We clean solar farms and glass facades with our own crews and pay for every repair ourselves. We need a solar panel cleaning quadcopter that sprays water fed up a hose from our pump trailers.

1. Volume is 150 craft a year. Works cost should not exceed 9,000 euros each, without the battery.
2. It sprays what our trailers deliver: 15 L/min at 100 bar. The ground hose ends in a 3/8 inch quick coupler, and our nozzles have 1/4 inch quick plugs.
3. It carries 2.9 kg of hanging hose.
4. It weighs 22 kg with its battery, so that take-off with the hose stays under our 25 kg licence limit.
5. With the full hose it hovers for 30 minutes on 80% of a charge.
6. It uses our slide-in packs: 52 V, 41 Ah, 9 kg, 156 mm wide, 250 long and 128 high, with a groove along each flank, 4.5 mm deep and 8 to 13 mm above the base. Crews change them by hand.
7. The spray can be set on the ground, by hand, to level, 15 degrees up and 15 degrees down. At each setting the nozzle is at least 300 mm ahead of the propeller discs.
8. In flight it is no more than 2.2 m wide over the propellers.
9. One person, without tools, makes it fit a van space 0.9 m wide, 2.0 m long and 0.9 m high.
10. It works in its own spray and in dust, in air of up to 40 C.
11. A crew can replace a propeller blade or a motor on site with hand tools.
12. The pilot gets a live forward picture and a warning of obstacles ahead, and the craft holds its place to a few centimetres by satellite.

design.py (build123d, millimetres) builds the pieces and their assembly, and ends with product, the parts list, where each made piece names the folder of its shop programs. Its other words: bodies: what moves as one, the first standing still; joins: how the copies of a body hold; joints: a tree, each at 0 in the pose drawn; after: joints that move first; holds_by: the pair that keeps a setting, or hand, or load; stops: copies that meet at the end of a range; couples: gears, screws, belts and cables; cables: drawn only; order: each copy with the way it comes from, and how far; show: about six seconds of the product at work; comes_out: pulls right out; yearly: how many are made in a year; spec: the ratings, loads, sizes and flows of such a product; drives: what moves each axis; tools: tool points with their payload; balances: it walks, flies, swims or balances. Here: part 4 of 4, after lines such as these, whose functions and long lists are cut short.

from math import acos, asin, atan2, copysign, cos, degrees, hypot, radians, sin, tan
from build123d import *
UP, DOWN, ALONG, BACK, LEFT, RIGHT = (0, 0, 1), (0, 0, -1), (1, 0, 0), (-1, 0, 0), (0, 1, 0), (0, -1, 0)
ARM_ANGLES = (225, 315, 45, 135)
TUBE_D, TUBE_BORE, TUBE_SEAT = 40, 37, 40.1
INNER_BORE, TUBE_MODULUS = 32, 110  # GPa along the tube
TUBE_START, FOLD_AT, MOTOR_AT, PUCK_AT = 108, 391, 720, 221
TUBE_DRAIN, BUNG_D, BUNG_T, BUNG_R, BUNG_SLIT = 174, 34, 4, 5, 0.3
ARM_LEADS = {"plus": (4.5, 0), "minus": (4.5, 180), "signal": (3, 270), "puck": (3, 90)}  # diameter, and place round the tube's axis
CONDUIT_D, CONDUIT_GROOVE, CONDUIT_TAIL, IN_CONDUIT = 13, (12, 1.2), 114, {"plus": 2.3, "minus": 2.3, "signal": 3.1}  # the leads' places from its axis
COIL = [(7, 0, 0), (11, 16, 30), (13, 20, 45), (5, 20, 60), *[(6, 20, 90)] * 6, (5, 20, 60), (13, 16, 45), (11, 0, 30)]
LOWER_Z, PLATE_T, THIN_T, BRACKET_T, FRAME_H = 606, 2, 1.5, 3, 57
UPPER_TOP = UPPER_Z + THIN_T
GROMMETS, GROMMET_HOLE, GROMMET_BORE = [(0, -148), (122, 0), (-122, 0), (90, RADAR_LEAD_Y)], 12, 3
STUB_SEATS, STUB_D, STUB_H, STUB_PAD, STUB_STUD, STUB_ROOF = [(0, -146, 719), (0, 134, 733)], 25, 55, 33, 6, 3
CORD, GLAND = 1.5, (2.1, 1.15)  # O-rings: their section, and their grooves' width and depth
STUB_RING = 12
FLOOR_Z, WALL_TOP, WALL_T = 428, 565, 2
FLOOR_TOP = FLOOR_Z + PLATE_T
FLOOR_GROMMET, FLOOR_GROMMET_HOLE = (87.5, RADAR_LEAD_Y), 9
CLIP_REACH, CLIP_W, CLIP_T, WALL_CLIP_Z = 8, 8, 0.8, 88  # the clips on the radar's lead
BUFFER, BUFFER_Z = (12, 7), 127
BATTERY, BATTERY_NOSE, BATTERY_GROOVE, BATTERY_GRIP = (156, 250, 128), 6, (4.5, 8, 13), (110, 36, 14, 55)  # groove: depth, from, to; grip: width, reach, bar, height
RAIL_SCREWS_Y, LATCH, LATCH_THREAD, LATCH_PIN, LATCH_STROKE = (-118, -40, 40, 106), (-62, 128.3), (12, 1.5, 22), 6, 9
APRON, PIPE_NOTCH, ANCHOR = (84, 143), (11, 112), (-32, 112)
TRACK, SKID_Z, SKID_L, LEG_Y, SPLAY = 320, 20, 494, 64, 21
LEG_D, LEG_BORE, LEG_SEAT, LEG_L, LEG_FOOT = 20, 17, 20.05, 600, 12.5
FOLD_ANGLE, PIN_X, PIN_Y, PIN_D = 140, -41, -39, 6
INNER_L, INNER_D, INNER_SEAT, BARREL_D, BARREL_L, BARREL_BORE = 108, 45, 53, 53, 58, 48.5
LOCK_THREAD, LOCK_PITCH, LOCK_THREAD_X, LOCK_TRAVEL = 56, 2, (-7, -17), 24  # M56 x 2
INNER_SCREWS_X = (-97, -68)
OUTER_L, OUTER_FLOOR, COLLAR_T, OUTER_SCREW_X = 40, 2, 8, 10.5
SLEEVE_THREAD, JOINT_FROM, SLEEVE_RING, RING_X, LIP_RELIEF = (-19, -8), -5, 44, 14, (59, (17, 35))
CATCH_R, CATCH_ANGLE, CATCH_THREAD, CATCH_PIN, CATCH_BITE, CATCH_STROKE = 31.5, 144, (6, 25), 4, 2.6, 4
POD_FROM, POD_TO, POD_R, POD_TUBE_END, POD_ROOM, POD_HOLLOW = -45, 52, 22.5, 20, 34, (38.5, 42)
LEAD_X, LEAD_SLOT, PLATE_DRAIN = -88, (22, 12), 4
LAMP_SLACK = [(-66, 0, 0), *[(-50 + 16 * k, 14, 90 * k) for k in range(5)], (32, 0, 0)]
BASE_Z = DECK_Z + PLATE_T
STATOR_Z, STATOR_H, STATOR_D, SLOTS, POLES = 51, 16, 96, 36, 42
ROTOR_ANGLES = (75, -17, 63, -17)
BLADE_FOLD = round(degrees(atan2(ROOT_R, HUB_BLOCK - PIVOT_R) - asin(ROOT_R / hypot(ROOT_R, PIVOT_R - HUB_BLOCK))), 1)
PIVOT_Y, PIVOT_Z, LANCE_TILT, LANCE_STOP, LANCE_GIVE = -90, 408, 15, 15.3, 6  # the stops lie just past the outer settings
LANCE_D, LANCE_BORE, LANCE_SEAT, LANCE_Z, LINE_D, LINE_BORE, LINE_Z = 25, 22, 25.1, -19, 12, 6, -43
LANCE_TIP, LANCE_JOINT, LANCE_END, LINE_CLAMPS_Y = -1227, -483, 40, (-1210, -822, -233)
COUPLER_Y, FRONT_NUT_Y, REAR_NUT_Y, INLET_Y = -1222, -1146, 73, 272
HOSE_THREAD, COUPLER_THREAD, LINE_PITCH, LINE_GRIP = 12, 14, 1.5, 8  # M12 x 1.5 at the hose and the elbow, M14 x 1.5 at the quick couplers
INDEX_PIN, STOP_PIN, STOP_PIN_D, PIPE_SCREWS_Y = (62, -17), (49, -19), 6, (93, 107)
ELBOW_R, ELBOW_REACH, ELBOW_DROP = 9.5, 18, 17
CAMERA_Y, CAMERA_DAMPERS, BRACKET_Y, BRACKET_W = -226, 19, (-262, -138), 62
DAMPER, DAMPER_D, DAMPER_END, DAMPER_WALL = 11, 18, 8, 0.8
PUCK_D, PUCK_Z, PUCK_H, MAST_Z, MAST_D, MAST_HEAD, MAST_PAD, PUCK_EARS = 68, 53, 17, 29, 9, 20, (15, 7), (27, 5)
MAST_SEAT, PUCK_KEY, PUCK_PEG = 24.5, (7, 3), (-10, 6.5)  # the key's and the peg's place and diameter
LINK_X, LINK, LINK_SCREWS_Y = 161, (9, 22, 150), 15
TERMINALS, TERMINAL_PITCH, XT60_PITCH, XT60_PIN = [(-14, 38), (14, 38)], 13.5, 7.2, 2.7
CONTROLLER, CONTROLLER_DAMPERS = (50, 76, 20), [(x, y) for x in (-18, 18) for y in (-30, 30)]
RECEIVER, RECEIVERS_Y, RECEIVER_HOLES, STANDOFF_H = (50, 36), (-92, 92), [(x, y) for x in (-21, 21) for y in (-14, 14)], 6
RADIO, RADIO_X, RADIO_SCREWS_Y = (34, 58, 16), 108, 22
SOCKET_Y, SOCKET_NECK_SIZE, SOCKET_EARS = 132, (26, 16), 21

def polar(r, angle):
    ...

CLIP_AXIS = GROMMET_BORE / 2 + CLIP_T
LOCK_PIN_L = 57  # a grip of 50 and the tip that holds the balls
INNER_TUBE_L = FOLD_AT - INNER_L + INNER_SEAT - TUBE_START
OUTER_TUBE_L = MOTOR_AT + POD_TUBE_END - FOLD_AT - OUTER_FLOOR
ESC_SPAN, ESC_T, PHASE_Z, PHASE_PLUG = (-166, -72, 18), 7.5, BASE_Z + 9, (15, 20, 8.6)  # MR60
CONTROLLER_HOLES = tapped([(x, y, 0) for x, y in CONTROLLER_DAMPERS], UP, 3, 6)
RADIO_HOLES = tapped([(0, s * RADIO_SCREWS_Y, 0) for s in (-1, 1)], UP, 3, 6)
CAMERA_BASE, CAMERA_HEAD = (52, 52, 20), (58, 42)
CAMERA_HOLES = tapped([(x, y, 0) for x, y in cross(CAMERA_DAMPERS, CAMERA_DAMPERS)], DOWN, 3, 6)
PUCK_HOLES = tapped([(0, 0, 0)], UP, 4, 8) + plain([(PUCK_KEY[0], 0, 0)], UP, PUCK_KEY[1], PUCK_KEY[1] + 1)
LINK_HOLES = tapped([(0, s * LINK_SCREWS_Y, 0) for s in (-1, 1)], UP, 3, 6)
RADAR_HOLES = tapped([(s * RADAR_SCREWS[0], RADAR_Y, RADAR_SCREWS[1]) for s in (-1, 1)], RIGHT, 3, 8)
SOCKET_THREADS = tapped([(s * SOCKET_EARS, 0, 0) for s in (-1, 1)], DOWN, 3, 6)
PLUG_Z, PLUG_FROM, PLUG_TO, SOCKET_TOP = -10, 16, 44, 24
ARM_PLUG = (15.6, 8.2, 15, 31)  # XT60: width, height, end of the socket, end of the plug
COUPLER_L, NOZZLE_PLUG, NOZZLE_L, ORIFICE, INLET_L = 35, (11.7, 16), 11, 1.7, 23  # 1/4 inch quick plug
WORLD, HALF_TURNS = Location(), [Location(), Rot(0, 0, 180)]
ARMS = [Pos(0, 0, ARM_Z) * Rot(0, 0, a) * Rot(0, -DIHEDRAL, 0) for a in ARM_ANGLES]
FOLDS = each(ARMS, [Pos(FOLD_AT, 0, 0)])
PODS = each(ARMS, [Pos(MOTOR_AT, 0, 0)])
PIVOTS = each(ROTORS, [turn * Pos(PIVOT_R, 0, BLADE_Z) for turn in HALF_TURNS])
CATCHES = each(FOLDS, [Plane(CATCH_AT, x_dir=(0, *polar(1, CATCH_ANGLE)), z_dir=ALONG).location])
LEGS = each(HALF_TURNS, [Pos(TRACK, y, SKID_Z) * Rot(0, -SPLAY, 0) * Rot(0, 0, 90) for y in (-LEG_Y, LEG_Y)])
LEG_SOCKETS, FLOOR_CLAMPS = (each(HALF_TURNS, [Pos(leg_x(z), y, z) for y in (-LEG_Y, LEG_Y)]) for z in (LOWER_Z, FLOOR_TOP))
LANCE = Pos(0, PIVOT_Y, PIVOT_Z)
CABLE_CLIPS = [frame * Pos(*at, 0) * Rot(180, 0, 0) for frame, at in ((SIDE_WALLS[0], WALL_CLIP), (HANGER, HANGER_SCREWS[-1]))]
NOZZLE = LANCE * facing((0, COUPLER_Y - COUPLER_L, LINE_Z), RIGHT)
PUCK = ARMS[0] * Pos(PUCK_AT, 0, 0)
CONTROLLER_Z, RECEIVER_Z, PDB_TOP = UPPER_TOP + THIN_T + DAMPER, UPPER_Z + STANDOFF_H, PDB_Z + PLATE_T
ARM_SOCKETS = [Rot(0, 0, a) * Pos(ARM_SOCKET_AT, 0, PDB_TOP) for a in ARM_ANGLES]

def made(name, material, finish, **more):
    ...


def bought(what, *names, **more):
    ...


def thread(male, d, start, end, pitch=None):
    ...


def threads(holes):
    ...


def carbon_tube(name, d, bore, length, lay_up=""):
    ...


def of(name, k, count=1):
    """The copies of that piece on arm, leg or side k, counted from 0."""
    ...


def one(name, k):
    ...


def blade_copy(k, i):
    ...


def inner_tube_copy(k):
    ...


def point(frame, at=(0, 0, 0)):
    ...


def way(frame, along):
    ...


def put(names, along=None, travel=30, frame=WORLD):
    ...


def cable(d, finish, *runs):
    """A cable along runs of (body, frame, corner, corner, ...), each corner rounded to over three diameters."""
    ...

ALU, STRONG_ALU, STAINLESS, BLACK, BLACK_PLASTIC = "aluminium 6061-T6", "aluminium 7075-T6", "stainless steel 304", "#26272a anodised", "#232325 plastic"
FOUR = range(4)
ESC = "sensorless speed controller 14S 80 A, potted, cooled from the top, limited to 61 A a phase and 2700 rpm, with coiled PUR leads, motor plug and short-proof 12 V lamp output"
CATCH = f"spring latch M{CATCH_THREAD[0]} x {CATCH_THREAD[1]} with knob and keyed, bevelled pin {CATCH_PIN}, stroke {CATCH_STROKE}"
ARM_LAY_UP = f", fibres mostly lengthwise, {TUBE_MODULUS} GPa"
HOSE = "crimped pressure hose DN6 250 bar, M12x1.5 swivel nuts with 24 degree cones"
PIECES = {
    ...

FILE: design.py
    **made("Gasket", "foam", "black foam"), **made("Canopy", "PC-ABS", "#3a3b3e plastic"), **made("Bay post", ALU, BLACK), **made("Bay floor", STRONG_ALU, BLACK),
    **made("Controller tray", ALU, BLACK), **made("Arm seal", "foam", "black foam"), **made("Tube bung", "foam", "black foam"),
    **made("End wall", "phenolic laminate", "#38393c plastic"), **made("Side wall", "phenolic laminate", "#38393c plastic"), **made("Floor bar", ALU, BLACK),
    **made("Left battery rail", "PA12", BLACK_PLASTIC), **made("Right battery rail", "PA12", BLACK_PLASTIC),
    **made("Leg socket", ALU, BLACK), **made("Floor clamp", ALU, BLACK), **made("Skid tee", ALU, BLACK), **made("Skid sleeve", "foam", "#333335 foam"),
    **made("Inner hinge", ALU, BLACK, threads=[thread(True, LOCK_THREAD, *[(x, 0, 0) for x in LOCK_THREAD_X], LOCK_PITCH)]),
    **made("Lock sleeve", ALU, BLACK, threads=[thread(False, LOCK_THREAD, *[(0, 0, z) for z in SLEEVE_THREAD], LOCK_PITCH)]),
    **made("Outer hinge", STRONG_ALU, BLACK), **made("Hinge pin", "stainless steel 303", "stainless steel"), **made("Lead clamp", "PA12", BLACK_PLASTIC), **made("Lead guide", "PA12", BLACK_PLASTIC),
    **made("Pod", ALU, BLACK), **made("Pod plate", ALU, BLACK), **made("Controller cover", ALU, BLACK), **made("Controller strap", "PA12", BLACK_PLASTIC),
    **made("Lamp board", "FR4", "black"), **made("Lamp lens", "acrylic", "smoked grey clear"),
    **made("Motor base", ALU, BLACK), **made("Motor bell", ALU, BLACK), **made("Rotor shaft", "stainless steel 420", "stainless steel"),
    **made("Bearing spacer", ALU, "aluminium"), **made("Inner spacer", ALU, "aluminium"), **made("Bearing cover", ALU, "aluminium"),
    **made("Hub", STRONG_ALU, BLACK), **made("Bridge", STRONG_ALU, BLACK), **made("Blade bush", "stainless steel 303", "stainless steel"),
    **made("Left hand blade", "PA6-GF30", "#3c3d40 plastic"), **made("Right hand blade", "PA6-GF30", "#3c3d40 plastic"),
    **made("Cheek", ALU, BLACK), **made("Lance root", ALU, BLACK), **made("Lance coupling", ALU, BLACK), **made("Line clamp", "PA12", BLACK_PLASTIC),
    **made("Tip pipe", STAINLESS, "blackened steel"), **made("Tail pipe", STAINLESS, "blackened steel"), **made("Inlet elbow", "brass C360", "brass"),
    **made("Radar hanger", "aluminium 5052-H32", BLACK), **made("Camera bracket", STRONG_ALU, BLACK), **made("Puck clamp", "PA12", BLACK_PLASTIC), **made("Puck mast", "PA12", BLACK_PLASTIC),
    **made("Distribution board", "FR4", "green"),
    **carbon_tube("Inner tube", TUBE_D, INNER_BORE, INNER_TUBE_L, ARM_LAY_UP), **carbon_tube("Puck tube", TUBE_D, INNER_BORE, INNER_TUBE_L, ARM_LAY_UP),
    **carbon_tube("Outer tube", TUBE_D, TUBE_BORE, OUTER_TUBE_L, ARM_LAY_UP),
    **carbon_tube("Leg", LEG_D, LEG_BORE, LEG_L), **carbon_tube("Skid", LEG_D, LEG_BORE, SKID_L),
    **carbon_tube("Rear boom", LANCE_D, LANCE_BORE, LANCE_END - LANCE_JOINT), **carbon_tube("Front boom", LANCE_D, LANCE_BORE, LANCE_JOINT - LANCE_TIP),
    **{name: {"bought": what, "finish": "stainless steel"} for what, *names in [
        ("ISO4762 M2.5x16", "Lamp screw"), ("ISO4762 M3x14", "Socket pinch screw", "Clamp pinch screw", "Tee pinch screw", "Coupling screw"),
        ("ISO4762 M3x16", "Line clamp screw", "Puck clamp screw"), ("ISO4762 M4x10", "Socket screw"), ("ISO4762 M4x16", "Pod pinch screw", "Motor screw", "Hub screw"), ("ISO4762 M4x70", "Root bolt"),
        ("ISO4762 M4x35", "Mast screw"), ("ISO4762 M6x55", "Pivot bolt"), ("ISO4762 M8x30", "Blade bolt"), ("ISO7380 M3x16", "Cheek screw"), ("ISO7380 M3x8", "Radar screw", "Bracket screw", "Bar screw"),
        ("ISO7380 M3x12", "Controller screw", "Hanger screw"), ("ISO7380 M3x6", "Tray screw", "Damper screw", "Link screw", "Board screw", "Battery socket screw", "Receiver screw", "Radio screw"), ("ISO4026 M3x8", "Collar screw"),
        ("ISO7380 M4x5", "Pipe set screw"), ("ISO7380 M4x6", "Pod cross screw"), ("ISO7380 M4x8", "Boom screw"), ("ISO7380 M4x10", "Post screw", "Floor screw", "Root cross screw"),
        ("ISO10511 M3", "Line clamp nut", "Puck clamp nut", "Clip nut"), ("ISO7040 M5", "Hinge nut"), ("ISO7040 M6", "Pivot nut", "Anchor nut"),
        ("ISO4035 M6", "Antenna nut"), ("ISO4035 M12x1.5", "Latch nut"), ("CLINCH M3", "Bracket nut", "Tray nut", "Pod plate nut"), ("CLINCH M4", "Socket nut", "Root nut"), ("STANDOFF M3x8", "Board standoff"),
        ("STANDOFF M3x6", "Receiver standoff"), ("TAPPING 2.9x13", "Rail screw", "Lead clamp screw")] for name in names},
    **{name: {"bought": what, "finish": "blackened steel"} for what, name in [
        ("ISO7380 M3x10", "Canopy screw"), ("ISO7380 M3x8", "Wall screw"), ("ISO7380 M3x8", "Cover screw"), ("ISO7380 M3x6", "Buffer screw"), ("ISO7380 M3x4", "Hinge cross screw"), ("TAPPING 2.9x13", "Strap screw"),
        ("ISO7380 M3x10", "Clamp cross screw"), ("ISO7380 M3x10", "Clip screw")]},
    **bought("BEARING 6902", "Bearing outer ring", "Bearing inner ring"), **bought(f"ORING {SLEEVE_RING}x{CORD}", "Sleeve ring"), **bought(f"ORING {STUB_RING}x{CORD}", "Antenna ring"),
    **bought("friction washer 6.4 x 24 x 1.6", "Pivot washer", material="phenolic laminate", finish=BLACK_PLASTIC),
    **bought("disc spring 18 x 6.2 x 0.8, free height 1.5, 960 N at 1.0", "Pivot spring", material="stainless spring steel 301", finish="stainless steel", flexible=True),
    **bought("disc spring DIN 2093 A 12.5, free height 1.0, 600 N at 0.8", "Hinge spring", material="stainless spring steel 301", finish="stainless steel", flexible=True),
    **bought("circlip DIN 471 15 x 1", "Circlip", material="stainless spring steel 301", finish="stainless steel", flexible=True),
    **bought("slotted spring pin ISO 8752 6 x 45", "Stop pin", material="stainless spring steel 301", finish="stainless steel"),
    **bought("wave spring washer 13 x 24 x 0.3, free height 1.9, 100 N at 0.7", "Wave washer", material="stainless spring steel 301", finish="stainless steel", flexible=True),
    **bought("PTFE washer 12.2 x 28 x 1", "Blade washer", material="PTFE", finish="#2e2e30 plastic"),
    **bought("flanged polymer bush 6 x 8 x 9", "Hinge bush", material="acetal (POM)", finish=BLACK_PLASTIC),
    **bought("indexing plunger M12 x 1.5, pin 6, stroke 9", "Latch body", material=STAINLESS, finish="stainless steel",
             threads=[thread(True, LATCH_THREAD[0], (0, 0, 0), (0, 0, LATCH_THREAD[2]), LATCH_THREAD[1])]),
    **bought("indexing plunger M12 x 1.5, pin 6, stroke 9", "Latch pin", finish="blackened steel", grams=16),
    **bought(CATCH, "Catch body", material=STAINLESS, finish="blackened steel", threads=[thread(True, CATCH_THREAD[0], (0, 0, 0), (0, 0, CATCH_THREAD[1]))]),
    **bought(CATCH, "Catch pin", finish="blackened steel", grams=5),
    **bought("self-adhesive gap pad 44 x 32 x 1.5, 6 W/mK", "Gap pad", material="silicone", finish="grey rubber", grams=6),
    **bought("nylon P-clip 3, M3", "Cable clip", material="PA6", finish=BLACK_PLASTIC),
    **bought("rubber buffer 12 x 7 M3", "Battery buffer", material="rubber NR", finish="black rubber", threads=[thread(False, 3, (0, 0, 0), (0, 0, BUFFER[1] - 2))]),
    **bought("eye bolt M6x10", "Hose anchor", material=STAINLESS, finish="stainless steel", threads=[thread(True, 6, (0, 0, 0), (0, 0, 10))]),
    **bought("ball-lock pin 6 x 50", "Lock pin", material=STAINLESS, finish="stainless steel", grams=22),
    **bought("rubber membrane grommet 3 x 12", "Grommet", material="rubber EPDM", finish="black rubber"),
    **bought("rubber membrane grommet 3 x 9", "Floor grommet", material="rubber EPDM", finish="black rubber"),
    **bought("oval rubber sleeve grommet 12 x 22", "Lead bush", material="rubber EPDM", finish="black rubber"),
    **bought("hollow damping ball 18 x 11 M3, 30 Shore A, 0.33 N/mm", "Damper", material="silicone", finish="black rubber", grams=1.5,
             threads=[thread(True, 3, (0, 0, 0), (0, 0, -5)), thread(False, 3, (0, 0, DAMPER), (0, 0, DAMPER - 5))]),
    **bought("slide-in lithium battery 14S 52 V 41 Ah with fuse, protection and thermistor", "Battery", finish="#1c1c1e plastic", grams=9000),
    **bought("anti-spark connector 80 V 200 A", "Battery socket", finish=BLACK_PLASTIC, material="PA6-GF30 V0", grams=32, threads=threads(SOCKET_THREADS)),
    **bought("anti-spark connector 80 V 200 A", "Battery plug", finish=BLACK_PLASTIC, material="PA6-GF30 V0", grams=22),
    **bought("XT60 connector 60 A", "Arm socket", "Arm plug", finish="yellow plastic", material="PA6", grams=4),
    **bought("frameless outrunner motor 9616, 52 V 2000 W, 100 rpm/V", "Stator core", material="electrical steel M270-35A", finish="steel", grams=255),
    **bought("frameless outrunner motor 9616, 52 V 2000 W, 100 rpm/V", "Stator winding", material="copper", finish="copper", grams=150),
    **bought("frameless outrunner motor 9616, 52 V 2000 W, 100 rpm/V", "Magnet ring", finish="steel", grams=135),
    **bought(ESC, "Speed controller", finish="#20402c plastic", grams=75), **bought(ESC, "Phase plug", finish="yellow plastic", grams=5),
    **bought("flight controller with inertial sensors, barometer and two supply inputs, 5 V 2.5 W", "Flight controller", finish="#45464a paint", grams=90, threads=threads(CONTROLLER_HOLES)),
    **bought("RTK receiver board 5 V 0.8 W", "Receiver", finish="#1d5a36 plastic", material="FR4", grams=14),
    **bought("radio and video link 12 V 4 W", "Radio", finish="#45464a paint", grams=45, threads=threads(RADIO_HOLES)),
    **bought("blade antenna 2.4 GHz", "Link antenna", finish=BLACK_PLASTIC, grams=24, threads=threads(LINK_HOLES)),
    **bought("helical RTK antenna", "Stub antenna", finish=BLACK_PLASTIC, grams=18, threads=[thread(True, STUB_STUD, (0, 0, 0), (0, 0, -10))]),
    **bought("satellite and compass module 5 V 0.5 W", "Puck base", finish=BLACK_PLASTIC, grams=38, threads=threads(PUCK_HOLES)),
    **bought("satellite and compass module 5 V 0.5 W", "Puck radome", finish="white plastic", grams=8),
    **bought("HD camera 12 V 3 W", "Camera base", finish=BLACK_PLASTIC, grams=40, threads=threads(CAMERA_HOLES)),
    **bought("HD camera 12 V 3 W", "Camera head", finish="#808286 plastic", grams=50), **bought("HD camera 12 V 3 W", "Camera lens", finish="#101418 plastic", grams=2),
    **bought("millimetre-wave radar 12 V 2 W", "Radar", finish="#2c2d30 plastic", grams=90, threads=threads(RADAR_HOLES)),
    **bought(HOSE, "Hose", material="PA12", finish=BLACK_PLASTIC, grams=135),
    **{name: {"bought": HOSE, "material": STAINLESS, "finish": finish, "threads": [thread(False, HOSE_THREAD, (0, 0, 0), (0, 0, LINE_GRIP + 2.5), LINE_PITCH)]}
       for name, finish in (("Front hose nut", "stainless steel"), ("Rear hose nut", "blackened steel"))},
    **bought("1/4 inch quick coupler M14x1.5 with 25 degree 1.7 mm nozzle, 250 bar", "Tip coupler", material="brass C360", finish="brass", threads=[thread(False, COUPLER_THREAD, (0, 0, 0), (0, 0, LINE_GRIP + 2.5), LINE_PITCH)]),
    **bought("1/4 inch quick coupler M14x1.5 with 25 degree 1.7 mm nozzle, 250 bar", "Nozzle", material=STAINLESS, finish="stainless steel"),
    **bought("1/4 inch quick coupler M14x1.5 with 25 degree 1.7 mm nozzle, 250 bar", "Nozzle guard", material="PP", finish="#2fb79c plastic"),
    **bought("3/8 inch quick coupler M14x1.5, 250 bar", "Inlet coupler", material="brass C360", finish="brass", threads=[thread(True, COUPLER_THREAD, (0, 0, 0), (0, 0, LINE_GRIP), LINE_PITCH)]),
}

ARM_SET = {"Outer hinge": 1, "Hinge bush": 2, "Collar screw": 2, "Lead guide": 1, "Phase plug": 1, "Outer tube": 1, "Pod": 1, "Pod pinch screw": 2, "Pod cross screw": 4, "Pod plate": 1, "Pod plate nut": 4, "Speed controller": 1, "Controller screw": 2,
           "Gap pad": 1, "Controller cover": 1, "Cover screw": 2, "Controller strap": 1, "Strap screw": 2, "Lamp board": 1, "Lamp lens": 1, "Lamp screw": 4, "Motor base": 1, "Lead bush": 1, "Motor screw": 4,
           "Stator core": 1, "Stator winding": 1, "Bearing outer ring": 2, "Bearing spacer": 1, "Bearing cover": 1}
ROTOR_SET = {"Motor bell": 1, "Rotor shaft": 1, "Circlip": 1, "Magnet ring": 1, "Bearing inner ring": 2, "Inner spacer": 1, "Hub": 1, "Hub screw": 4, "Blade bush": 2, "Blade washer": 4, "Wave washer": 2, "Bridge": 1, "Blade bolt": 2}

LANCE_SET = {"Lance root": 1, "Pivot washer": 2, "Stop pin": 1, "Rear boom": 1, "Front boom": 1, "Lance coupling": 1, "Coupling screw": 2, "Boom screw": 1, "Line clamp": 6, "Line clamp screw": 9, "Line clamp nut": 9, "Hose": 1,
             "Front hose nut": 1, "Rear hose nut": 1, "Tip pipe": 1, "Tail pipe": 1, "Pipe set screw": 2, "Tip coupler": 1, "Inlet elbow": 1, "Inlet coupler": 1}


def members(kinds, k=0):
    return [copy for name, count in kinds.items() for copy in of(name, k, count)]


def arm_bodies(k):
    n = k + 1
    return {f"arm {n}": members(ARM_SET, k), f"sleeve {n}": of("Lock sleeve", k) + of("Sleeve ring", k), f"catch {n}": of("Catch pin", k), f"rotor {n}": members(ROTOR_SET, k),
            **{f"blade {n}{'ab'[i]}": [blade_copy(k, i)] for i in (0, 1)}}


LOCK_TURNS = 360 * LOCK_TRAVEL // LOCK_PITCH


def stowed(k):
    """Catch pulled, sleeve drawn back, hub across the arm and both blades laid along it."""
    n = k + 1
    return {f"catch {n}": CATCH_STROKE, f"lock {n}.turn": LOCK_TURNS, f"rotor {n}": (270 + ARM_ANGLES[k] - ROTOR_ANGLES[k]) % 360 - 180, f"blade {n}a": 90, f"blade {n}b": -90}


def arm_joints(k):
    n, fold, pod = k + 1, FOLDS[k], PODS[k]
    return [
        # The sleeve holds the arm straight; folded, the friction of its sprung pin keeps it
        {"name": f"fold {n}", "type": "hinge", "on": "frame", "moves": f"arm {n}", "at": point(fold, (PIN_X, PIN_Y, 0)), "axis": way(fold, DOWN), "range": [0, FOLD_ANGLE],
         "after": stowed(k), "holds_by": [one("Hinge pin", k), of("Hinge bush", k, 2)[0]]},
        # The sleeve turns and slides on the outer hinge; the inner hinge's thread feeds it for six turns, and the hand's push for the rest is taken as more turns
        {"name": f"lock {n}", "type": "turn-slide", "on": f"arm {n}", "moves": f"sleeve {n}", "at": point(fold), "axis": way(fold, ALONG), "range": {"slide": [0, LOCK_TRAVEL], "turn": [0, LOCK_TURNS]},
         "after": {f"catch {n}": CATCH_STROKE}, "holds_by": [one("Sleeve ring", k), one("Outer hinge", k)]},
        {"name": f"catch {n}", "type": "slide", "on": "frame", "moves": f"catch {n}", "at": point(CATCHES[k]), "axis": way(fold, BACK), "range": [0, CATCH_STROKE],
         "holds_by": [one("Catch body", k), one("Catch pin", k)]},
        {"name": f"rotor {n}", "type": "hinge", "on": f"arm {n}", "moves": f"rotor {n}", "at": point(pod, (0, 0, STATOR_Z)), "axis": way(pod, UP)},
        # A wave washer presses the blade's root between two PTFE washers
        *[{"name": f"blade {n}{'ab'[i]}", "type": "hinge", "on": f"rotor {n}", "moves": f"blade {n}{'ab'[i]}", "at": point(PIVOTS[2 * k + i]), "axis": way(pod, UP),
           "range": [-BLADE_FOLD, BLADE_FOLD], "holds_by": [of("Blade washer", 2 * k + i, 2)[0], blade_copy(k, i)]} for i in (0, 1)]]


def arm_joins(k):
    pairs = [("Outer tube", "Outer hinge", "glue"), ("Pod", "Outer tube", "clamp"), ("Arm seal", "Root block", "glue"), ("Lead bush", "Pod plate", "press"), ("Gap pad", "Speed controller", "glue"), ("Stator core", "Motor base", "glue"),
             ("Magnet ring", "Motor bell", "glue"), ("Rotor shaft", "Motor bell", "press"), ("Leg socket", "Leg", "clamp"), ("Floor clamp", "Leg", "clamp"), ("Skid tee", "Leg", "clamp")]
    tube = inner_tube_copy(k)
    return [*[[one(a, k), one(b, k), how] for a, b, how in pairs], [one("Root block", k), tube, "clamp"], [tube, one("Inner hinge", k), "glue"], [one("Tube bung", k), tube, "press"],
            [one("Skid tee", k), one("Skid", k // 2), "clamp"], [one("Skid sleeve", k), one("Skid", k // 2), "press"],
            [one("Arm socket", k), "Distribution board-1", "solder"], *[[copy, one("Pod plate", k), "press"] for copy in of("Pod plate nut", k, 4)],
            *[[copy, one(seat_piece, k), "press"] for name, seat_piece in (("Hinge bush", "Outer hinge"), ("Bearing inner ring", "Rotor shaft")) for copy in of(name, k, 2)]]


def arm_steps(k):
    """Motor, pod and both halves of an arm, each built aside."""
    n, pod = k + 1, PODS[k]
    step = lambda name, along=None, travel=30, count=1: put(of(name, k, count), along, travel, pod)
    both = lambda name, count, a, b: [put(of(name, 2 * k + i, count), along, 20, pod) for i, along in enumerate((a, b))]
    outer, inner = of("Bearing outer ring", k, 2), of("Bearing inner ring", k, 2)
    puck = [{"group": "puck", "steps": [put("Puck mast-1"), put(["Puck base-1", "Puck radome-1"], UP, 15, pod), put("Mast screw-1", DOWN, 45, pod)]}]
    puck_fitting = [put("@puck", UP, 30, pod), put("Puck clamp-1", DOWN, 30, pod), put(of("Puck clamp screw", 0, 2), DOWN, 20, pod),
                    {"put": of("Puck clamp nut", 0, 2), "path": [way(pod, (0, 0, 12)), way(pod, (-45, 0, 0))]}]
    return [
        {"group": f"rotor {n}", "steps": [step("Motor bell"), step("Rotor shaft", UP, 65), step("Magnet ring", DOWN, 30)]},
        {"group": f"plate {n}", "steps": [step("Pod plate"), step("Pod plate nut", DOWN, 15, 4)]},
        # The bearings slide into the base; the shaft is pressed in against a tool under the lower inner ring, so no force passes the balls
        {"group": f"pod {n}", "steps": [
            step("Motor base"), put([outer[1], inner[1]], DOWN, 55, pod), step("Bearing spacer", DOWN, 50), step("Inner spacer", DOWN, 50), put([outer[0], inner[0]], DOWN, 20, pod),
            put([one("Stator core", k), one("Stator winding", k)], UP, 35, pod), put(f"@rotor {n}", UP, 60, pod), step("Circlip", DOWN, 15), step("Bearing cover", DOWN, 15),
            put(f"@plate {n}", DOWN, 15, pod), step("Pod", DOWN, 15), step("Motor screw", DOWN, 70, 4)]},
        *puck * (k == 0),
        {"group": f"inner arm {n}", "steps": [put(inner_tube_copy(k)), step("Inner hinge", ALONG, 60), *both("Hinge cross screw", 1, UP, DOWN),
                                              put([one("Catch body", k), one("Catch pin", k)], BACK, 40, pod), *puck_fitting * (k == 0), step("Arm seal", BACK, 70), step("Root block", BACK, 60), step("Root cross screw", RIGHT, 20)]},
        {"group": f"sleeve {n}", "steps": [step("Lock sleeve"), step("Sleeve ring", ALONG, 15)]},
        # The controller's leads, with their plugs on, go down through the lead bush and out through the guide, and the conduit is shut round them;
        # its lamp lead comes out of the pod's open end and is plugged into the lamp board before that goes on
        {"group": f"outer arm {n}", "steps": [
            step("Outer hinge"), *both("Hinge bush", 1, UP, DOWN), step("Outer tube", ALONG, 50), step("Lead guide", BACK, 75), *both("Collar screw", 1, UP, DOWN),
            put(f"@sleeve {n}", ALONG, 375, pod),
            step("Controller strap", ALONG, 200), put(f"@pod {n}", ALONG, 200, pod), step("Pod pinch screw", RIGHT, 45, 2), *both("Pod cross screw", 2, LEFT, RIGHT), step("Lead bush", UP, 15),
            put([one("Speed controller", k), one("Phase plug", k)], UP, 25, pod), step("Controller screw", UP, 25, 2), step("Gap pad", UP, 15), step("Controller cover", UP, 40), step("Cover screw", UP, 40, 2),
            step("Strap screw", UP, 40, 2), step("Lamp board", ALONG, 15), step("Lamp lens", ALONG, 15), step("Lamp screw", ALONG, 25, 4)]}]


def arm_fitting(k):
    """The clamp is shut on leads and conduit and follows the plug into the inner tube; the outer arm comes on, and the bung is slipped over the leads."""
    pod, halves = PODS[k], of("Lead clamp", k, 2)
    both = lambda name: [put(copy, along, 20, pod) for copy, along in zip(of(name, k, 2), (UP, DOWN))]
    return [{"group": f"lead clamp {k + 1}", "steps": [put(halves[0]), put(halves[1], DOWN, 15, pod), *both("Lead clamp screw")]}, put(f"@lead clamp {k + 1}", ALONG, 80, pod), *both("Clamp cross screw"),
            put(f"@outer arm {k + 1}", ALONG, 60, pod), put(one("Hinge pin", k), UP, 60, pod), put(one("Hinge spring", k), DOWN, 20, pod), put(one("Hinge nut", k), DOWN, 20, pod),
            {"put": of("Tube bung", k), "path": [way(pod, (-50, 0, 0)), [0, 0, 70]]}]


def propeller_steps(k):
    pod, washers = PODS[k], of("Blade washer", k, 4)
    return [put(names, UP, travel, pod) for names, travel in (
        (of("Hub", k), 15), (of("Hub screw", k, 4), 35), (of("Blade bush", k, 2), 20), (washers[::2], 20), ([blade_copy(k, 0), blade_copy(k, 1)], 30), (washers[1::2], 15),
        (of("Wave washer", k, 2), 15), (of("Bridge", k), 15), (of("Blade bolt", k, 2), 35))]


def gear_steps(side):
    """One side of the landing gear, built aside."""
    turn, steps = HALF_TURNS[side], [put(one("Skid", side))]
    for k, end in ((2 * side + 1, LEFT), (2 * side, RIGHT)):
        leg = LEGS[k]
        steps += [put(one("Skid tee", k), end, 210, turn), put(one("Leg", k), UP, 40, leg), put(of("Tee pinch screw", k, 3), RIGHT, 25, leg), put(one("Floor clamp", k), UP, 200, leg),
                  put(one("Leg socket", k), UP, 45, leg), put(one("Socket pinch screw", k), RIGHT, 25, turn), put(one("Skid sleeve", k), end, 160, turn)]
    return {"group": f"gear {side + 1}", "steps": steps}


ORDER = [
    put("Lower plate-1"), put(of("Socket nut", 0, 16) + of("Bracket nut", 0, 4) + of("Grommet", 0, len(GROMMETS)), UP, 15), put(of("Board standoff", 0, 4) + of("Root nut", 0, 12), DOWN, 15),
    put("Battery socket-1", DOWN, 30), put(of("Battery socket screw", 0, 2), UP, 30),
    put(of("Canopy post", 0, 4), UP, 30), put(of("Post screw", 0, 4), DOWN, 20), put("Gasket-1", UP, 70),
    *[step for k in FOUR for step in arm_steps(k)], *[put(f"@inner arm {k + 1}", UP, 70) for k in FOUR],
    {"group": "deck", "steps": [put("Upper plate-1"), put(of("Receiver standoff", 0, 8) + of("Tray nut", 0, 4), DOWN, 15), put(of("Receiver", 0, 2), UP, 15), put(of("Receiver screw", 0, 8), UP, 15),
                                put("Radio-1", UP, 15), put(of("Radio screw", 0, 2), DOWN, 15)]},
    put("@deck", UP, 60), put(of("Post screw", 1, 4), UP, 20), put(of("Bay post", 0, 4), DOWN, 30), put(of("Root bolt", 0, 16), UP, 80),
    gear_steps(0), gear_steps(1), put("@gear 1", DOWN, 30), put("@gear 2", DOWN, 30), put(of("Socket screw", 0, 16), DOWN, 15),
    put(of("Side wall", 0, 2), DOWN, 150), put(of("Wall screw", 0, 4), ALONG, 20), put(of("Wall screw", 1, 4), BACK, 20),
    put("Clip screw-1", ALONG, 20), put("Cable clip-1", BACK, 15), put("Clip nut-1", BACK, 15),
    {"group": "lance", "steps": [
        put("Lance root-1"), put("Rear boom-1", RIGHT, 60), put("Lance coupling-1", RIGHT, 40), put("Front boom-1", RIGHT, 40), put("Boom screw-1", ALONG, 20), put(of("Coupling screw", 0, 2), ALONG, 25),
        put("Tail pipe-1", LEFT, 70), put(of("Pipe set screw", 0, 2), ALONG, 20), put(["Hose-1", "Front hose nut-1", "Rear hose nut-1"], RIGHT, 20), put("Tip pipe-1", RIGHT, 20),
        put(of("Line clamp", 0, 6)[::2], ALONG, 20), put(of("Line clamp", 0, 6)[1::2], BACK, 20), put(of("Line clamp screw", 0, 9), ALONG, 25), put(of("Line clamp nut", 0, 9), BACK, 20),
        put(["Tip coupler-1", "Nozzle-1", "Nozzle guard-1"], RIGHT, 20), put("Inlet elbow-1", LEFT, 20), put("Inlet coupler-1", DOWN, 20),
        *[put(one(name, k), along, 20) for k, along in enumerate((ALONG, BACK)) for name in ("Pivot washer", "Cheek")],
        put("Pivot bolt-1", ALONG, 60), put("Pivot spring-1", BACK, 15), put("Pivot nut-1", BACK, 15), put("Stop pin-1", ALONG, 55), put("Lock pin-1", ALONG, 65),
        put("Radar hanger-1", LEFT, 20), put("Cable clip-2", LEFT, 15), put(of("Hanger screw", 0, 4), LEFT, 20), put("Radar-1", RIGHT, 20), put(of("Radar screw", 0, 2), LEFT, 15)]},
    {"group": "floor", "steps": [
        put("Bay floor-1"), put(of("Floor bar", 0, 2) + ["Floor grommet-1", "Left battery rail-1", "Right battery rail-1"], UP, 20), put(of("Bar screw", 0, 4) + of("Rail screw", 0, 8), DOWN, 20),
        put("Latch nut-1", UP, 25), put(["Latch body-1", "Latch pin-1"], DOWN, 40), put("Hose anchor-1", DOWN, 20), put("Anchor nut-1", UP, 20), put("@lance", DOWN, 30), put(of("Cheek screw", 0, 4), UP, 25)]},
    put("@floor", DOWN, 60), put(of("Floor screw", 0, 12), DOWN, 20), *[put(of("Clamp pinch screw", k, 2), RIGHT, 25, FLOOR_CLAMPS[k]) for k in FOUR],
    {"group": "front", "steps": [put("End wall-1"), put("Battery buffer-1", LEFT, 15), put("Buffer screw-1", RIGHT, 15)]}, put("@front", RIGHT, 20), put(of("Wall screw", 0, 14)[8:], RIGHT, 20),
    {"group": "camera", "steps": [put(["Camera base-1", "Camera head-1", "Camera lens-1"]), put(of("Damper", 0, 4), UP, 15), put("Camera bracket-1", UP, 15), put(of("Damper screw", 0, 4), UP, 15)]},
    put("@camera", DOWN, 20), put(of("Bracket screw", 0, 4), DOWN, 15), put(of("Link antenna", 0, 2), UP, 160), put(of("Link screw", 0, 4), DOWN, 15),
    *[step for k in FOUR for step in arm_fitting(k)],
    {"group": "board", "steps": [put("Distribution board-1"), put(of("Arm socket", 0, 4), UP, 15)]}, put("@board", UP, 80), put(of("Board screw", 0, 4), UP, 80),
    *[{"put": of("Arm plug", k), "path": [way(ARM_SOCKETS[k], (6, 0, 0)), [0, 0, 70]]} for k in FOUR],
    {"group": "controller", "steps": [put("Flight controller-1"), put(of("Damper", 1, 4), DOWN, 15), put("Controller tray-1", DOWN, 15), put(of("Damper screw", 1, 4), DOWN, 15)]},
    put("@controller", UP, 30), put(of("Tray screw", 0, 4), UP, 20),
    {**put("Battery-1", LEFT, 275), "aside": {"Latch pin-1": [0, 0, -LATCH_STROKE]}},
    {"group": "canopy", "steps": [put("Canopy-1"), put(of("Antenna ring", 0, 2), UP, 15), put(of("Stub antenna", 0, 2), UP, 20), put(of("Antenna nut", 0, 2), DOWN, 20)]},
    put("@canopy", UP, 110), put(of("Canopy screw", 0, 2), ALONG, 20), put(of("Canopy screw", 1, 2), BACK, 20),
    *[step for k in FOUR for step in propeller_steps(k)], put("Battery plug-1", LEFT, 25),
]

# Supply rails
#   52 V (62.3 full), 50 A in hover: battery with its fuse, anti-spark plug (the isolator), shunts, four arm sockets.
#     Each speed controller caps its motor at 61 A a phase and 2700 rpm, that is 2000 W or 39 A from its socket, and 155 A for all four; the spare volts are for a sagging pack
#   12 V 1 A, for the radio alone (0.33 A): a converter on the distribution board, behind its own fuse
#   12 V 1 A, for camera and radar (0.42 A): another, behind its own fuse
#   5 V 1 A, twice, for the flight controller and, through it, both receivers and the puck (0.92 A): two converters with a fuse each; either alone carries the load
#   12 V 40 mA for each lamp: the short-proof output of its own speed controller
# Loads and inputs
#   each motor: three 12 AWG phases from the plug on its speed controller; no brake and no encoder
#   each speed controller: two 10 AWG leads from its arm socket; throttle and telemetry by the signal lead from its hub port
#   each lamp: a twin lead from its speed controller; camera, radar and radio: a lead each from their ports; flight controller: the loom
#   stub antennas: coax to the receivers; link antennas: coax to the radio
#   stop: the remote's motor-off key, by radio and flight controller, takes the throttle from all four speed controllers, and they stop by themselves when it is lost
PORTS = {"arm 1": (-44, -12), "arm 2": (44, -12), "arm 3": (44, 12), "arm 4": (-44, 12), "controller": (0, -20), "camera": (-12, -44), "radar": (12, -44), "radio": (28, 0)}
PORT_Z = PDB_TOP + 5


def through_arm(k, lead):
    """A lead's runs from the bung by clamp and conduit to its slack, a heat-set coil with 150 mm to give that lies free in the outer tube.
    The fold draws 95 mm of conduit out of the guide, in a bow round the pin, and the conduit pushes them back."""
    angle, x = ARM_LEADS[lead][1], FOLD_AT + CONDUIT_TAIL
    bunged, bundled, coil = polar(BUNG_R, angle), polar(IN_CONDUIT[lead], angle), []
    for advance, radius, turn in COIL:
        x, angle = x + advance, angle + turn
        coil.append((x, *polar(radius or IN_CONDUIT[lead], angle)))
    return (("frame", ARMS[k], (TUBE_START - 6, *bunged), (TUBE_DRAIN, *bunged), (FOLD_AT - INNER_L, *bundled), (FOLD_AT + PIN_X, *bundled)),
            (f"arm {k + 1}", ARMS[k], (FOLD_AT + OUTER_FLOOR, *bundled), *coil))


def arm_cables(k):
    arm, pod, (px, py) = f"arm {k + 1}", PODS[k], PORTS[f"arm {k + 1}"]
    size, pole = {lead: d for lead, (d, _) in ARM_LEADS.items()}, XT60_PITCH / 2
    supply = [cable(size[lead], colour, ("frame", ARM_SOCKETS[k], (ARM_PLUG[3], pole * s, 4.1), (ARM_PLUG[3] + 7, pole * s, 4.1)), *through_arm(k, lead),
                    (arm, pod, (LEAD_X, 2.4 * s, -4), (LEAD_X, 2.4 * s, BASE_Z)))
              for s, lead, colour in ((1, "plus", "red rubber"), (-1, "minus", "black rubber"))]
    signal = cable(size["signal"], "grey rubber", ("frame", WORLD, (px, py, PORT_Z), (px, py, PORT_Z + 13)), *through_arm(k, "signal"), (arm, pod, (LEAD_X - 6, 0, 4), (LEAD_X - 6, 0, BASE_Z)))
    # Two-piece corrugated PA conduit, NW 10
    conduit = cable(CONDUIT_D, BLACK_PLASTIC, ("frame", FOLDS[k], (INNER_SCREWS_X[1], 0, 0), (PIN_X, 0, 0)), (arm, FOLDS[k], (OUTER_FLOOR, 0, 0), (CONDUIT_TAIL, 0, 0)))
    phases = [cable(4, colour, (arm, pod, (ESC_SPAN[1] + PHASE_PLUG[0], y, PHASE_Z), (-38, y, PHASE_Z), (-38, y, STATOR_Z - 3)))
              for y, colour in ((-6, "blue rubber"), (0, "yellow rubber"), (6, "orange rubber"))]
    lamp = cable(3, "white rubber", (arm, pod, (LEAD_X + 6, 0, BASE_Z), (LEAD_X + 6, 0, 0), *[(x, *polar(radius, angle)) for x, radius, angle in LAMP_SLACK], (POD_TO - 6, 0, 0)))
    return [*supply, signal, conduit, *phases, lamp]


def frame_cable(d, finish, *corners):
    return cable(d, finish, ("frame", WORLD, *corners))


CONTROLLER_PORT_Z, RECEIVER_PORT_Z, SIDE_GROMMET = CONTROLLER_Z + 10, RECEIVER_Z + 4, GROMMETS[1][0]
CABLES = [
    *[lead for k in FOUR for lead in arm_cables(k)],
    *[frame_cable(6.5, colour, (-48 - 7 * s, BATTERY[1] / 2, 566), (-48 - 7 * s, 204 + 5 * s, 566), (7 * s, 204 + 5 * s, LOWER_Z + PLUG_Z), (7 * s, SOCKET_Y + PLUG_TO, LOWER_Z + PLUG_Z))
      for s, colour in ((1, "red rubber"), (-1, "black rubber"))],
    *[frame_cable(6.5, colour, (x / 2, SOCKET_Y - SOCKET_NECK_SIZE[1] / 2, PDB_TOP + 9), (x / 2, 104, PDB_TOP + 9), (x, 72, PDB_TOP + 9), (x, y, PDB_TOP + 9))
      for (x, y), colour in zip(TERMINALS, ("black rubber", "red rubber"))],
    frame_cable(5, "grey rubber", (*PORTS["controller"], PORT_Z), (*PORTS["controller"], 642), (0, -58, 646), (0, -58, CONTROLLER_PORT_Z), (0, -CONTROLLER[1] / 2, CONTROLLER_PORT_Z)),
    frame_cable(3, "black rubber", (*PORTS["camera"], PORT_Z), (*PORTS["camera"], 634), (*GROMMETS[0], 628), (*GROMMETS[0], 585), (0, CAMERA_Y + CAMERA_BASE[1] / 2, 585)),
    frame_cable(3, "black rubber", (*PORTS["radio"], PORT_Z), (*PORTS["radio"], 645), (RADIO_X - 8, 0, 645), (RADIO_X - 8, 0, UPPER_TOP)),
    # The radar's lead runs down inside the right wall and over to the hanger, in two grommets and two clips, and ends in a drip loop
    cable(3, "black rubber", ("frame", WORLD, (*PORTS["radar"], PORT_Z), (*PORTS["radar"], 650), (60, -26, 650), (76, -14, 630), (*GROMMETS[3], 630), (*GROMMETS[3], 585)),
          ("frame", CABLE_CLIPS[0], *[(CLIP_REACH, y, CLIP_AXIS) for y in (-20, 20)]), ("frame", WORLD, (*FLOOR_GROMMET, FLOOR_TOP + 20), (*FLOOR_GROMMET, FLOOR_Z - 16)),
          ("frame", CABLE_CLIPS[1], *[(CLIP_REACH, y, z) for y, z in ((-22, CLIP_AXIS), (14, CLIP_AXIS), (36, 12), (58, 12), (58, -BRACKET_T))])),
    frame_cable(3, "black rubber", (LINK_X - LINK[0] / 2, 0, 588), (SIDE_GROMMET, 0, 588), (SIDE_GROMMET, 0, 630), (RADIO_X + 6, -2, 648), (RADIO_X + 6, -2, UPPER_TOP)),
    frame_cable(3, "black rubber", (LINK[0] / 2 - LINK_X, 0, 588), (-SIDE_GROMMET, 0, 588), (-SIDE_GROMMET, 0, 654), (0, 8, 654), (RADIO_X, 8, 654), (RADIO_X, 8, UPPER_TOP)),
    *[frame_cable(3.5, "black rubber", (12, s * CONTROLLER[1] / 2, CONTROLLER_PORT_Z), (12, s * 45, CONTROLLER_PORT_Z), (4, s * 68, RECEIVER_PORT_Z), (4, y - s * RECEIVER[1] / 2, RECEIVER_PORT_Z)) for s, y in zip((-1, 1), RECEIVERS_Y)],
    # Each stub antenna's coax has a loop, so that the canopy lifts far enough to unplug it
    *[frame_cable(2.5, "black rubber", (0, y + s * RECEIVER[1] / 2, RECEIVER_PORT_Z), (0, y + s * 29, RECEIVER_PORT_Z), (56, y + s * 29, 678), (56, y + s * 54, 684), (0, stub[1], 688), (0, stub[1], stub[2] - 10))
      for s, y, stub in zip((-1, 1), RECEIVERS_Y, STUB_SEATS)],
    cable(3, "black rubber", ("frame", PUCK, (9 - PUCK_D / 2, 0, PUCK_Z), (9 - PUCK_D / 2, 0, PUCK_Z - 6), (PUCK_PEG[0], 0, MAST_Z + 5), (PUCK_PEG[0], 0, 0)),
          ("frame", ARMS[0], (TUBE_START + 22, *polar(BUNG_R, ARM_LEADS["puck"][1])), (TUBE_START - 20, *polar(BUNG_R, ARM_LEADS["puck"][1]))),
          ("frame", WORLD, (-50, -50, CONTROLLER_PORT_Z), (-50, -20, CONTROLLER_PORT_Z), (-CONTROLLER[0] / 2, -20, CONTROLLER_PORT_Z))),
]

product = {
    "name": "Solar panel cleaning quadcopter",
    "yearly": 150,
    "pieces": PIECES,
    "bodies": {"frame": ["Lower plate-1"], **{name: body for k in FOUR for name, body in arm_bodies(k).items()}, "lance": members(LANCE_SET), "lock pin": ["Lock pin-1"],
               "nozzle": ["Nozzle-1", "Nozzle guard-1"], "latch": ["Latch pin-1"]},
    # Screws that have no lock nut go in with medium thread locker; no join names it
    # It crazes acrylic and PC-ABS, so the lamps' and the canopy's screws and the antennas' studs have a dry nylon patch instead
    # The threads of the quick couplers and the elbow are sealed and clocked with anaerobic sealant; no join names it
    "joins": [
        *[join for k in FOUR for join in arm_joins(k)],
        # Nuts and standoffs clinch themselves into the sheet as they are pressed
        *[[copy, "Lower plate-1", "press"] for copy in of("Socket nut", 0, 16) + of("Root nut", 0, 12) + of("Bracket nut", 0, 4) + of("Board standoff", 0, 4)],
        *[[copy, "Upper plate-1", "press"] for copy in of("Receiver standoff", 0, 8) + of("Tray nut", 0, 4)],
        ["Gasket-1", "Lower plate-1", "glue"], *[[washer, "Lance root-1", "glue"] for washer in of("Pivot washer", 0, 2)],
        ["Rear boom-1", "Lance root-1", "glue"], ["Stop pin-1", "Lance root-1", "press"], ["Lance coupling-1", "Rear boom-1", "clamp"], ["Lance coupling-1", "Front boom-1", "clamp"],
        *[[half, "Front boom-1" if k < 4 else "Rear boom-1", "clamp"] for k, half in enumerate(of("Line clamp", 0, 6))],
        ["Nozzle guard-1", "Nozzle-1", "press"], ["Puck clamp-1", "Puck tube-1", "clamp"], ["Puck mast-1", "Puck tube-1", "clamp"]],
    "joints": [
        *[joint for k in FOUR for joint in arm_joints(k)],
        # With its pin out the lance stays put: the disc spring and the friction washers hold 5.6 N m against the 4.2 N m of its weight
        {"name": "lance", "type": "hinge", "on": "frame", "moves": "lance", "at": point(LANCE), "axis": BACK, "range": [-LANCE_STOP, LANCE_STOP], "after": {"lock pin": LOCK_PIN_L + 1}, "holds_by": ["Pivot washer-1", "Cheek-1"]},
        {"name": "lock pin", "type": "slide", "on": "lance", "moves": "lock pin", "at": point(LANCE, (0, *INDEX_PIN)), "axis": ALONG, "range": [0, LOCK_PIN_L + 1], "comes_out": True},
        {"name": "latch", "type": "slide", "on": "frame", "moves": "latch", "at": [*LATCH, FLOOR_Z], "axis": DOWN, "range": [0, LATCH_STROKE], "holds_by": ["Latch body-1", "Latch pin-1"]},
        # The nozzle is turned by hand to set the fan, and the coupler's O-ring keeps it there; it also pulls out when the coupler's sleeve is drawn back
        {"name": "nozzle", "type": "hinge", "on": "lance", "moves": "nozzle", "at": point(NOZZLE), "axis": RIGHT, "holds_by": ["Tip coupler-1", "Nozzle-1"]}],
    "stops": [
        *[{"joint": f"fold {k + 1}", "at": at, "between": [one("Outer hinge", k), one("Inner hinge", k)]} for k in FOUR for at in (0, FOLD_ANGLE)],
        *[{"joint": f"lock {k + 1}.slide", "at": 0, "between": [one("Lock sleeve", k), one("Outer hinge", k)]} for k in FOUR],
        *[{"joint": f"blade {k + 1}{'ab'[i]}", "at": s * BLADE_FOLD, "between": [blade_copy(k, i), one("Hub", k)]} for k in FOUR for i in (0, 1) for s in (-1, 1)],
        *[{"joint": "lance", "at": s * LANCE_STOP, "between": ["Stop pin-1", "Cheek-1"]} for s in (-1, 1)],
        {"joint": "lock pin", "at": 0, "between": ["Lock pin-1", "Cheek-1"]}],
    "couples": [{"follows": f"lock {k + 1}.slide", "drive": f"lock {k + 1}.turn", "ratio": LOCK_PITCH / 360, "between": [one("Lock sleeve", k), one("Inner hinge", k)]} for k in FOUR],
    # With its propeller a motor lifts 61 N at 1820 rpm and 2.6 N m, and 135 N at 2700 rpm and 5.8 N m, where its speed controller caps it at its full 2000 W
    "drives": [{"joint": f"rotor {k + 1}", "by": [one("Stator core", k), one("Magnet ring", k)], "rated": 4, "peak": 5.8, "speed": 16200} for k in FOUR],
    "tools": [{"on": "Hose anchor-1", "at": [*ANCHOR, FLOOR_Z - 22], "payload_kg": 2.9}],
    "balances": True,
    "cables": CABLES,
    "order": ORDER,
    "show": [
        {"move": {f"catch {k + 1}": CATCH_STROKE for k in FOUR}, "seconds": 0.2},
        {"move": {joint: at for k in FOUR for joint, at in stowed(k).items()}, "seconds": 0.7},
        {"move": {f"fold {k + 1}": FOLD_ANGLE for k in FOUR}, "seconds": 0.8},
        {"move": {f"fold {k + 1}": 0 for k in FOUR}, "seconds": 0.8},
        {"move": {**{joint: 0 for k in FOUR for joint in stowed(k) if "catch" not in joint}, "lock pin": LOCK_PIN_L + 1}, "seconds": 0.7},
        {"move": {**{f"catch {k + 1}": 0 for k in FOUR}, "lance": -LANCE_TILT}, "seconds": 0.6},
        {"move": {"lock pin": 0, "nozzle": 90}, "seconds": 0.3},
        {"move": {f"rotor {k + 1}": 2160 * (-1) ** k for k in FOUR}, "seconds": 2.6, "steady": True, "light": True}],
    "spec": {
        "grams": 22000, "volts": 52, "watts": 2600,
        "flows": [{"of": "water", "bar": 100, "in": point(LANCE, (0, INLET_Y, LINE_Z - ELBOW_DROP - INLET_L + 3)), "out": point(NOZZLE, (0, 0, NOZZLE_L - 9)), "bore": 5}],
        "loads": [{"on": "Nozzle-1", "newtons": 50, "way": LEFT}, {"on": "Hose anchor-1", "newtons": 29, "way": DOWN}, *[{"on": one("Hub", k), "newtons": 123, "way": UP} for k in FOUR]]},
}
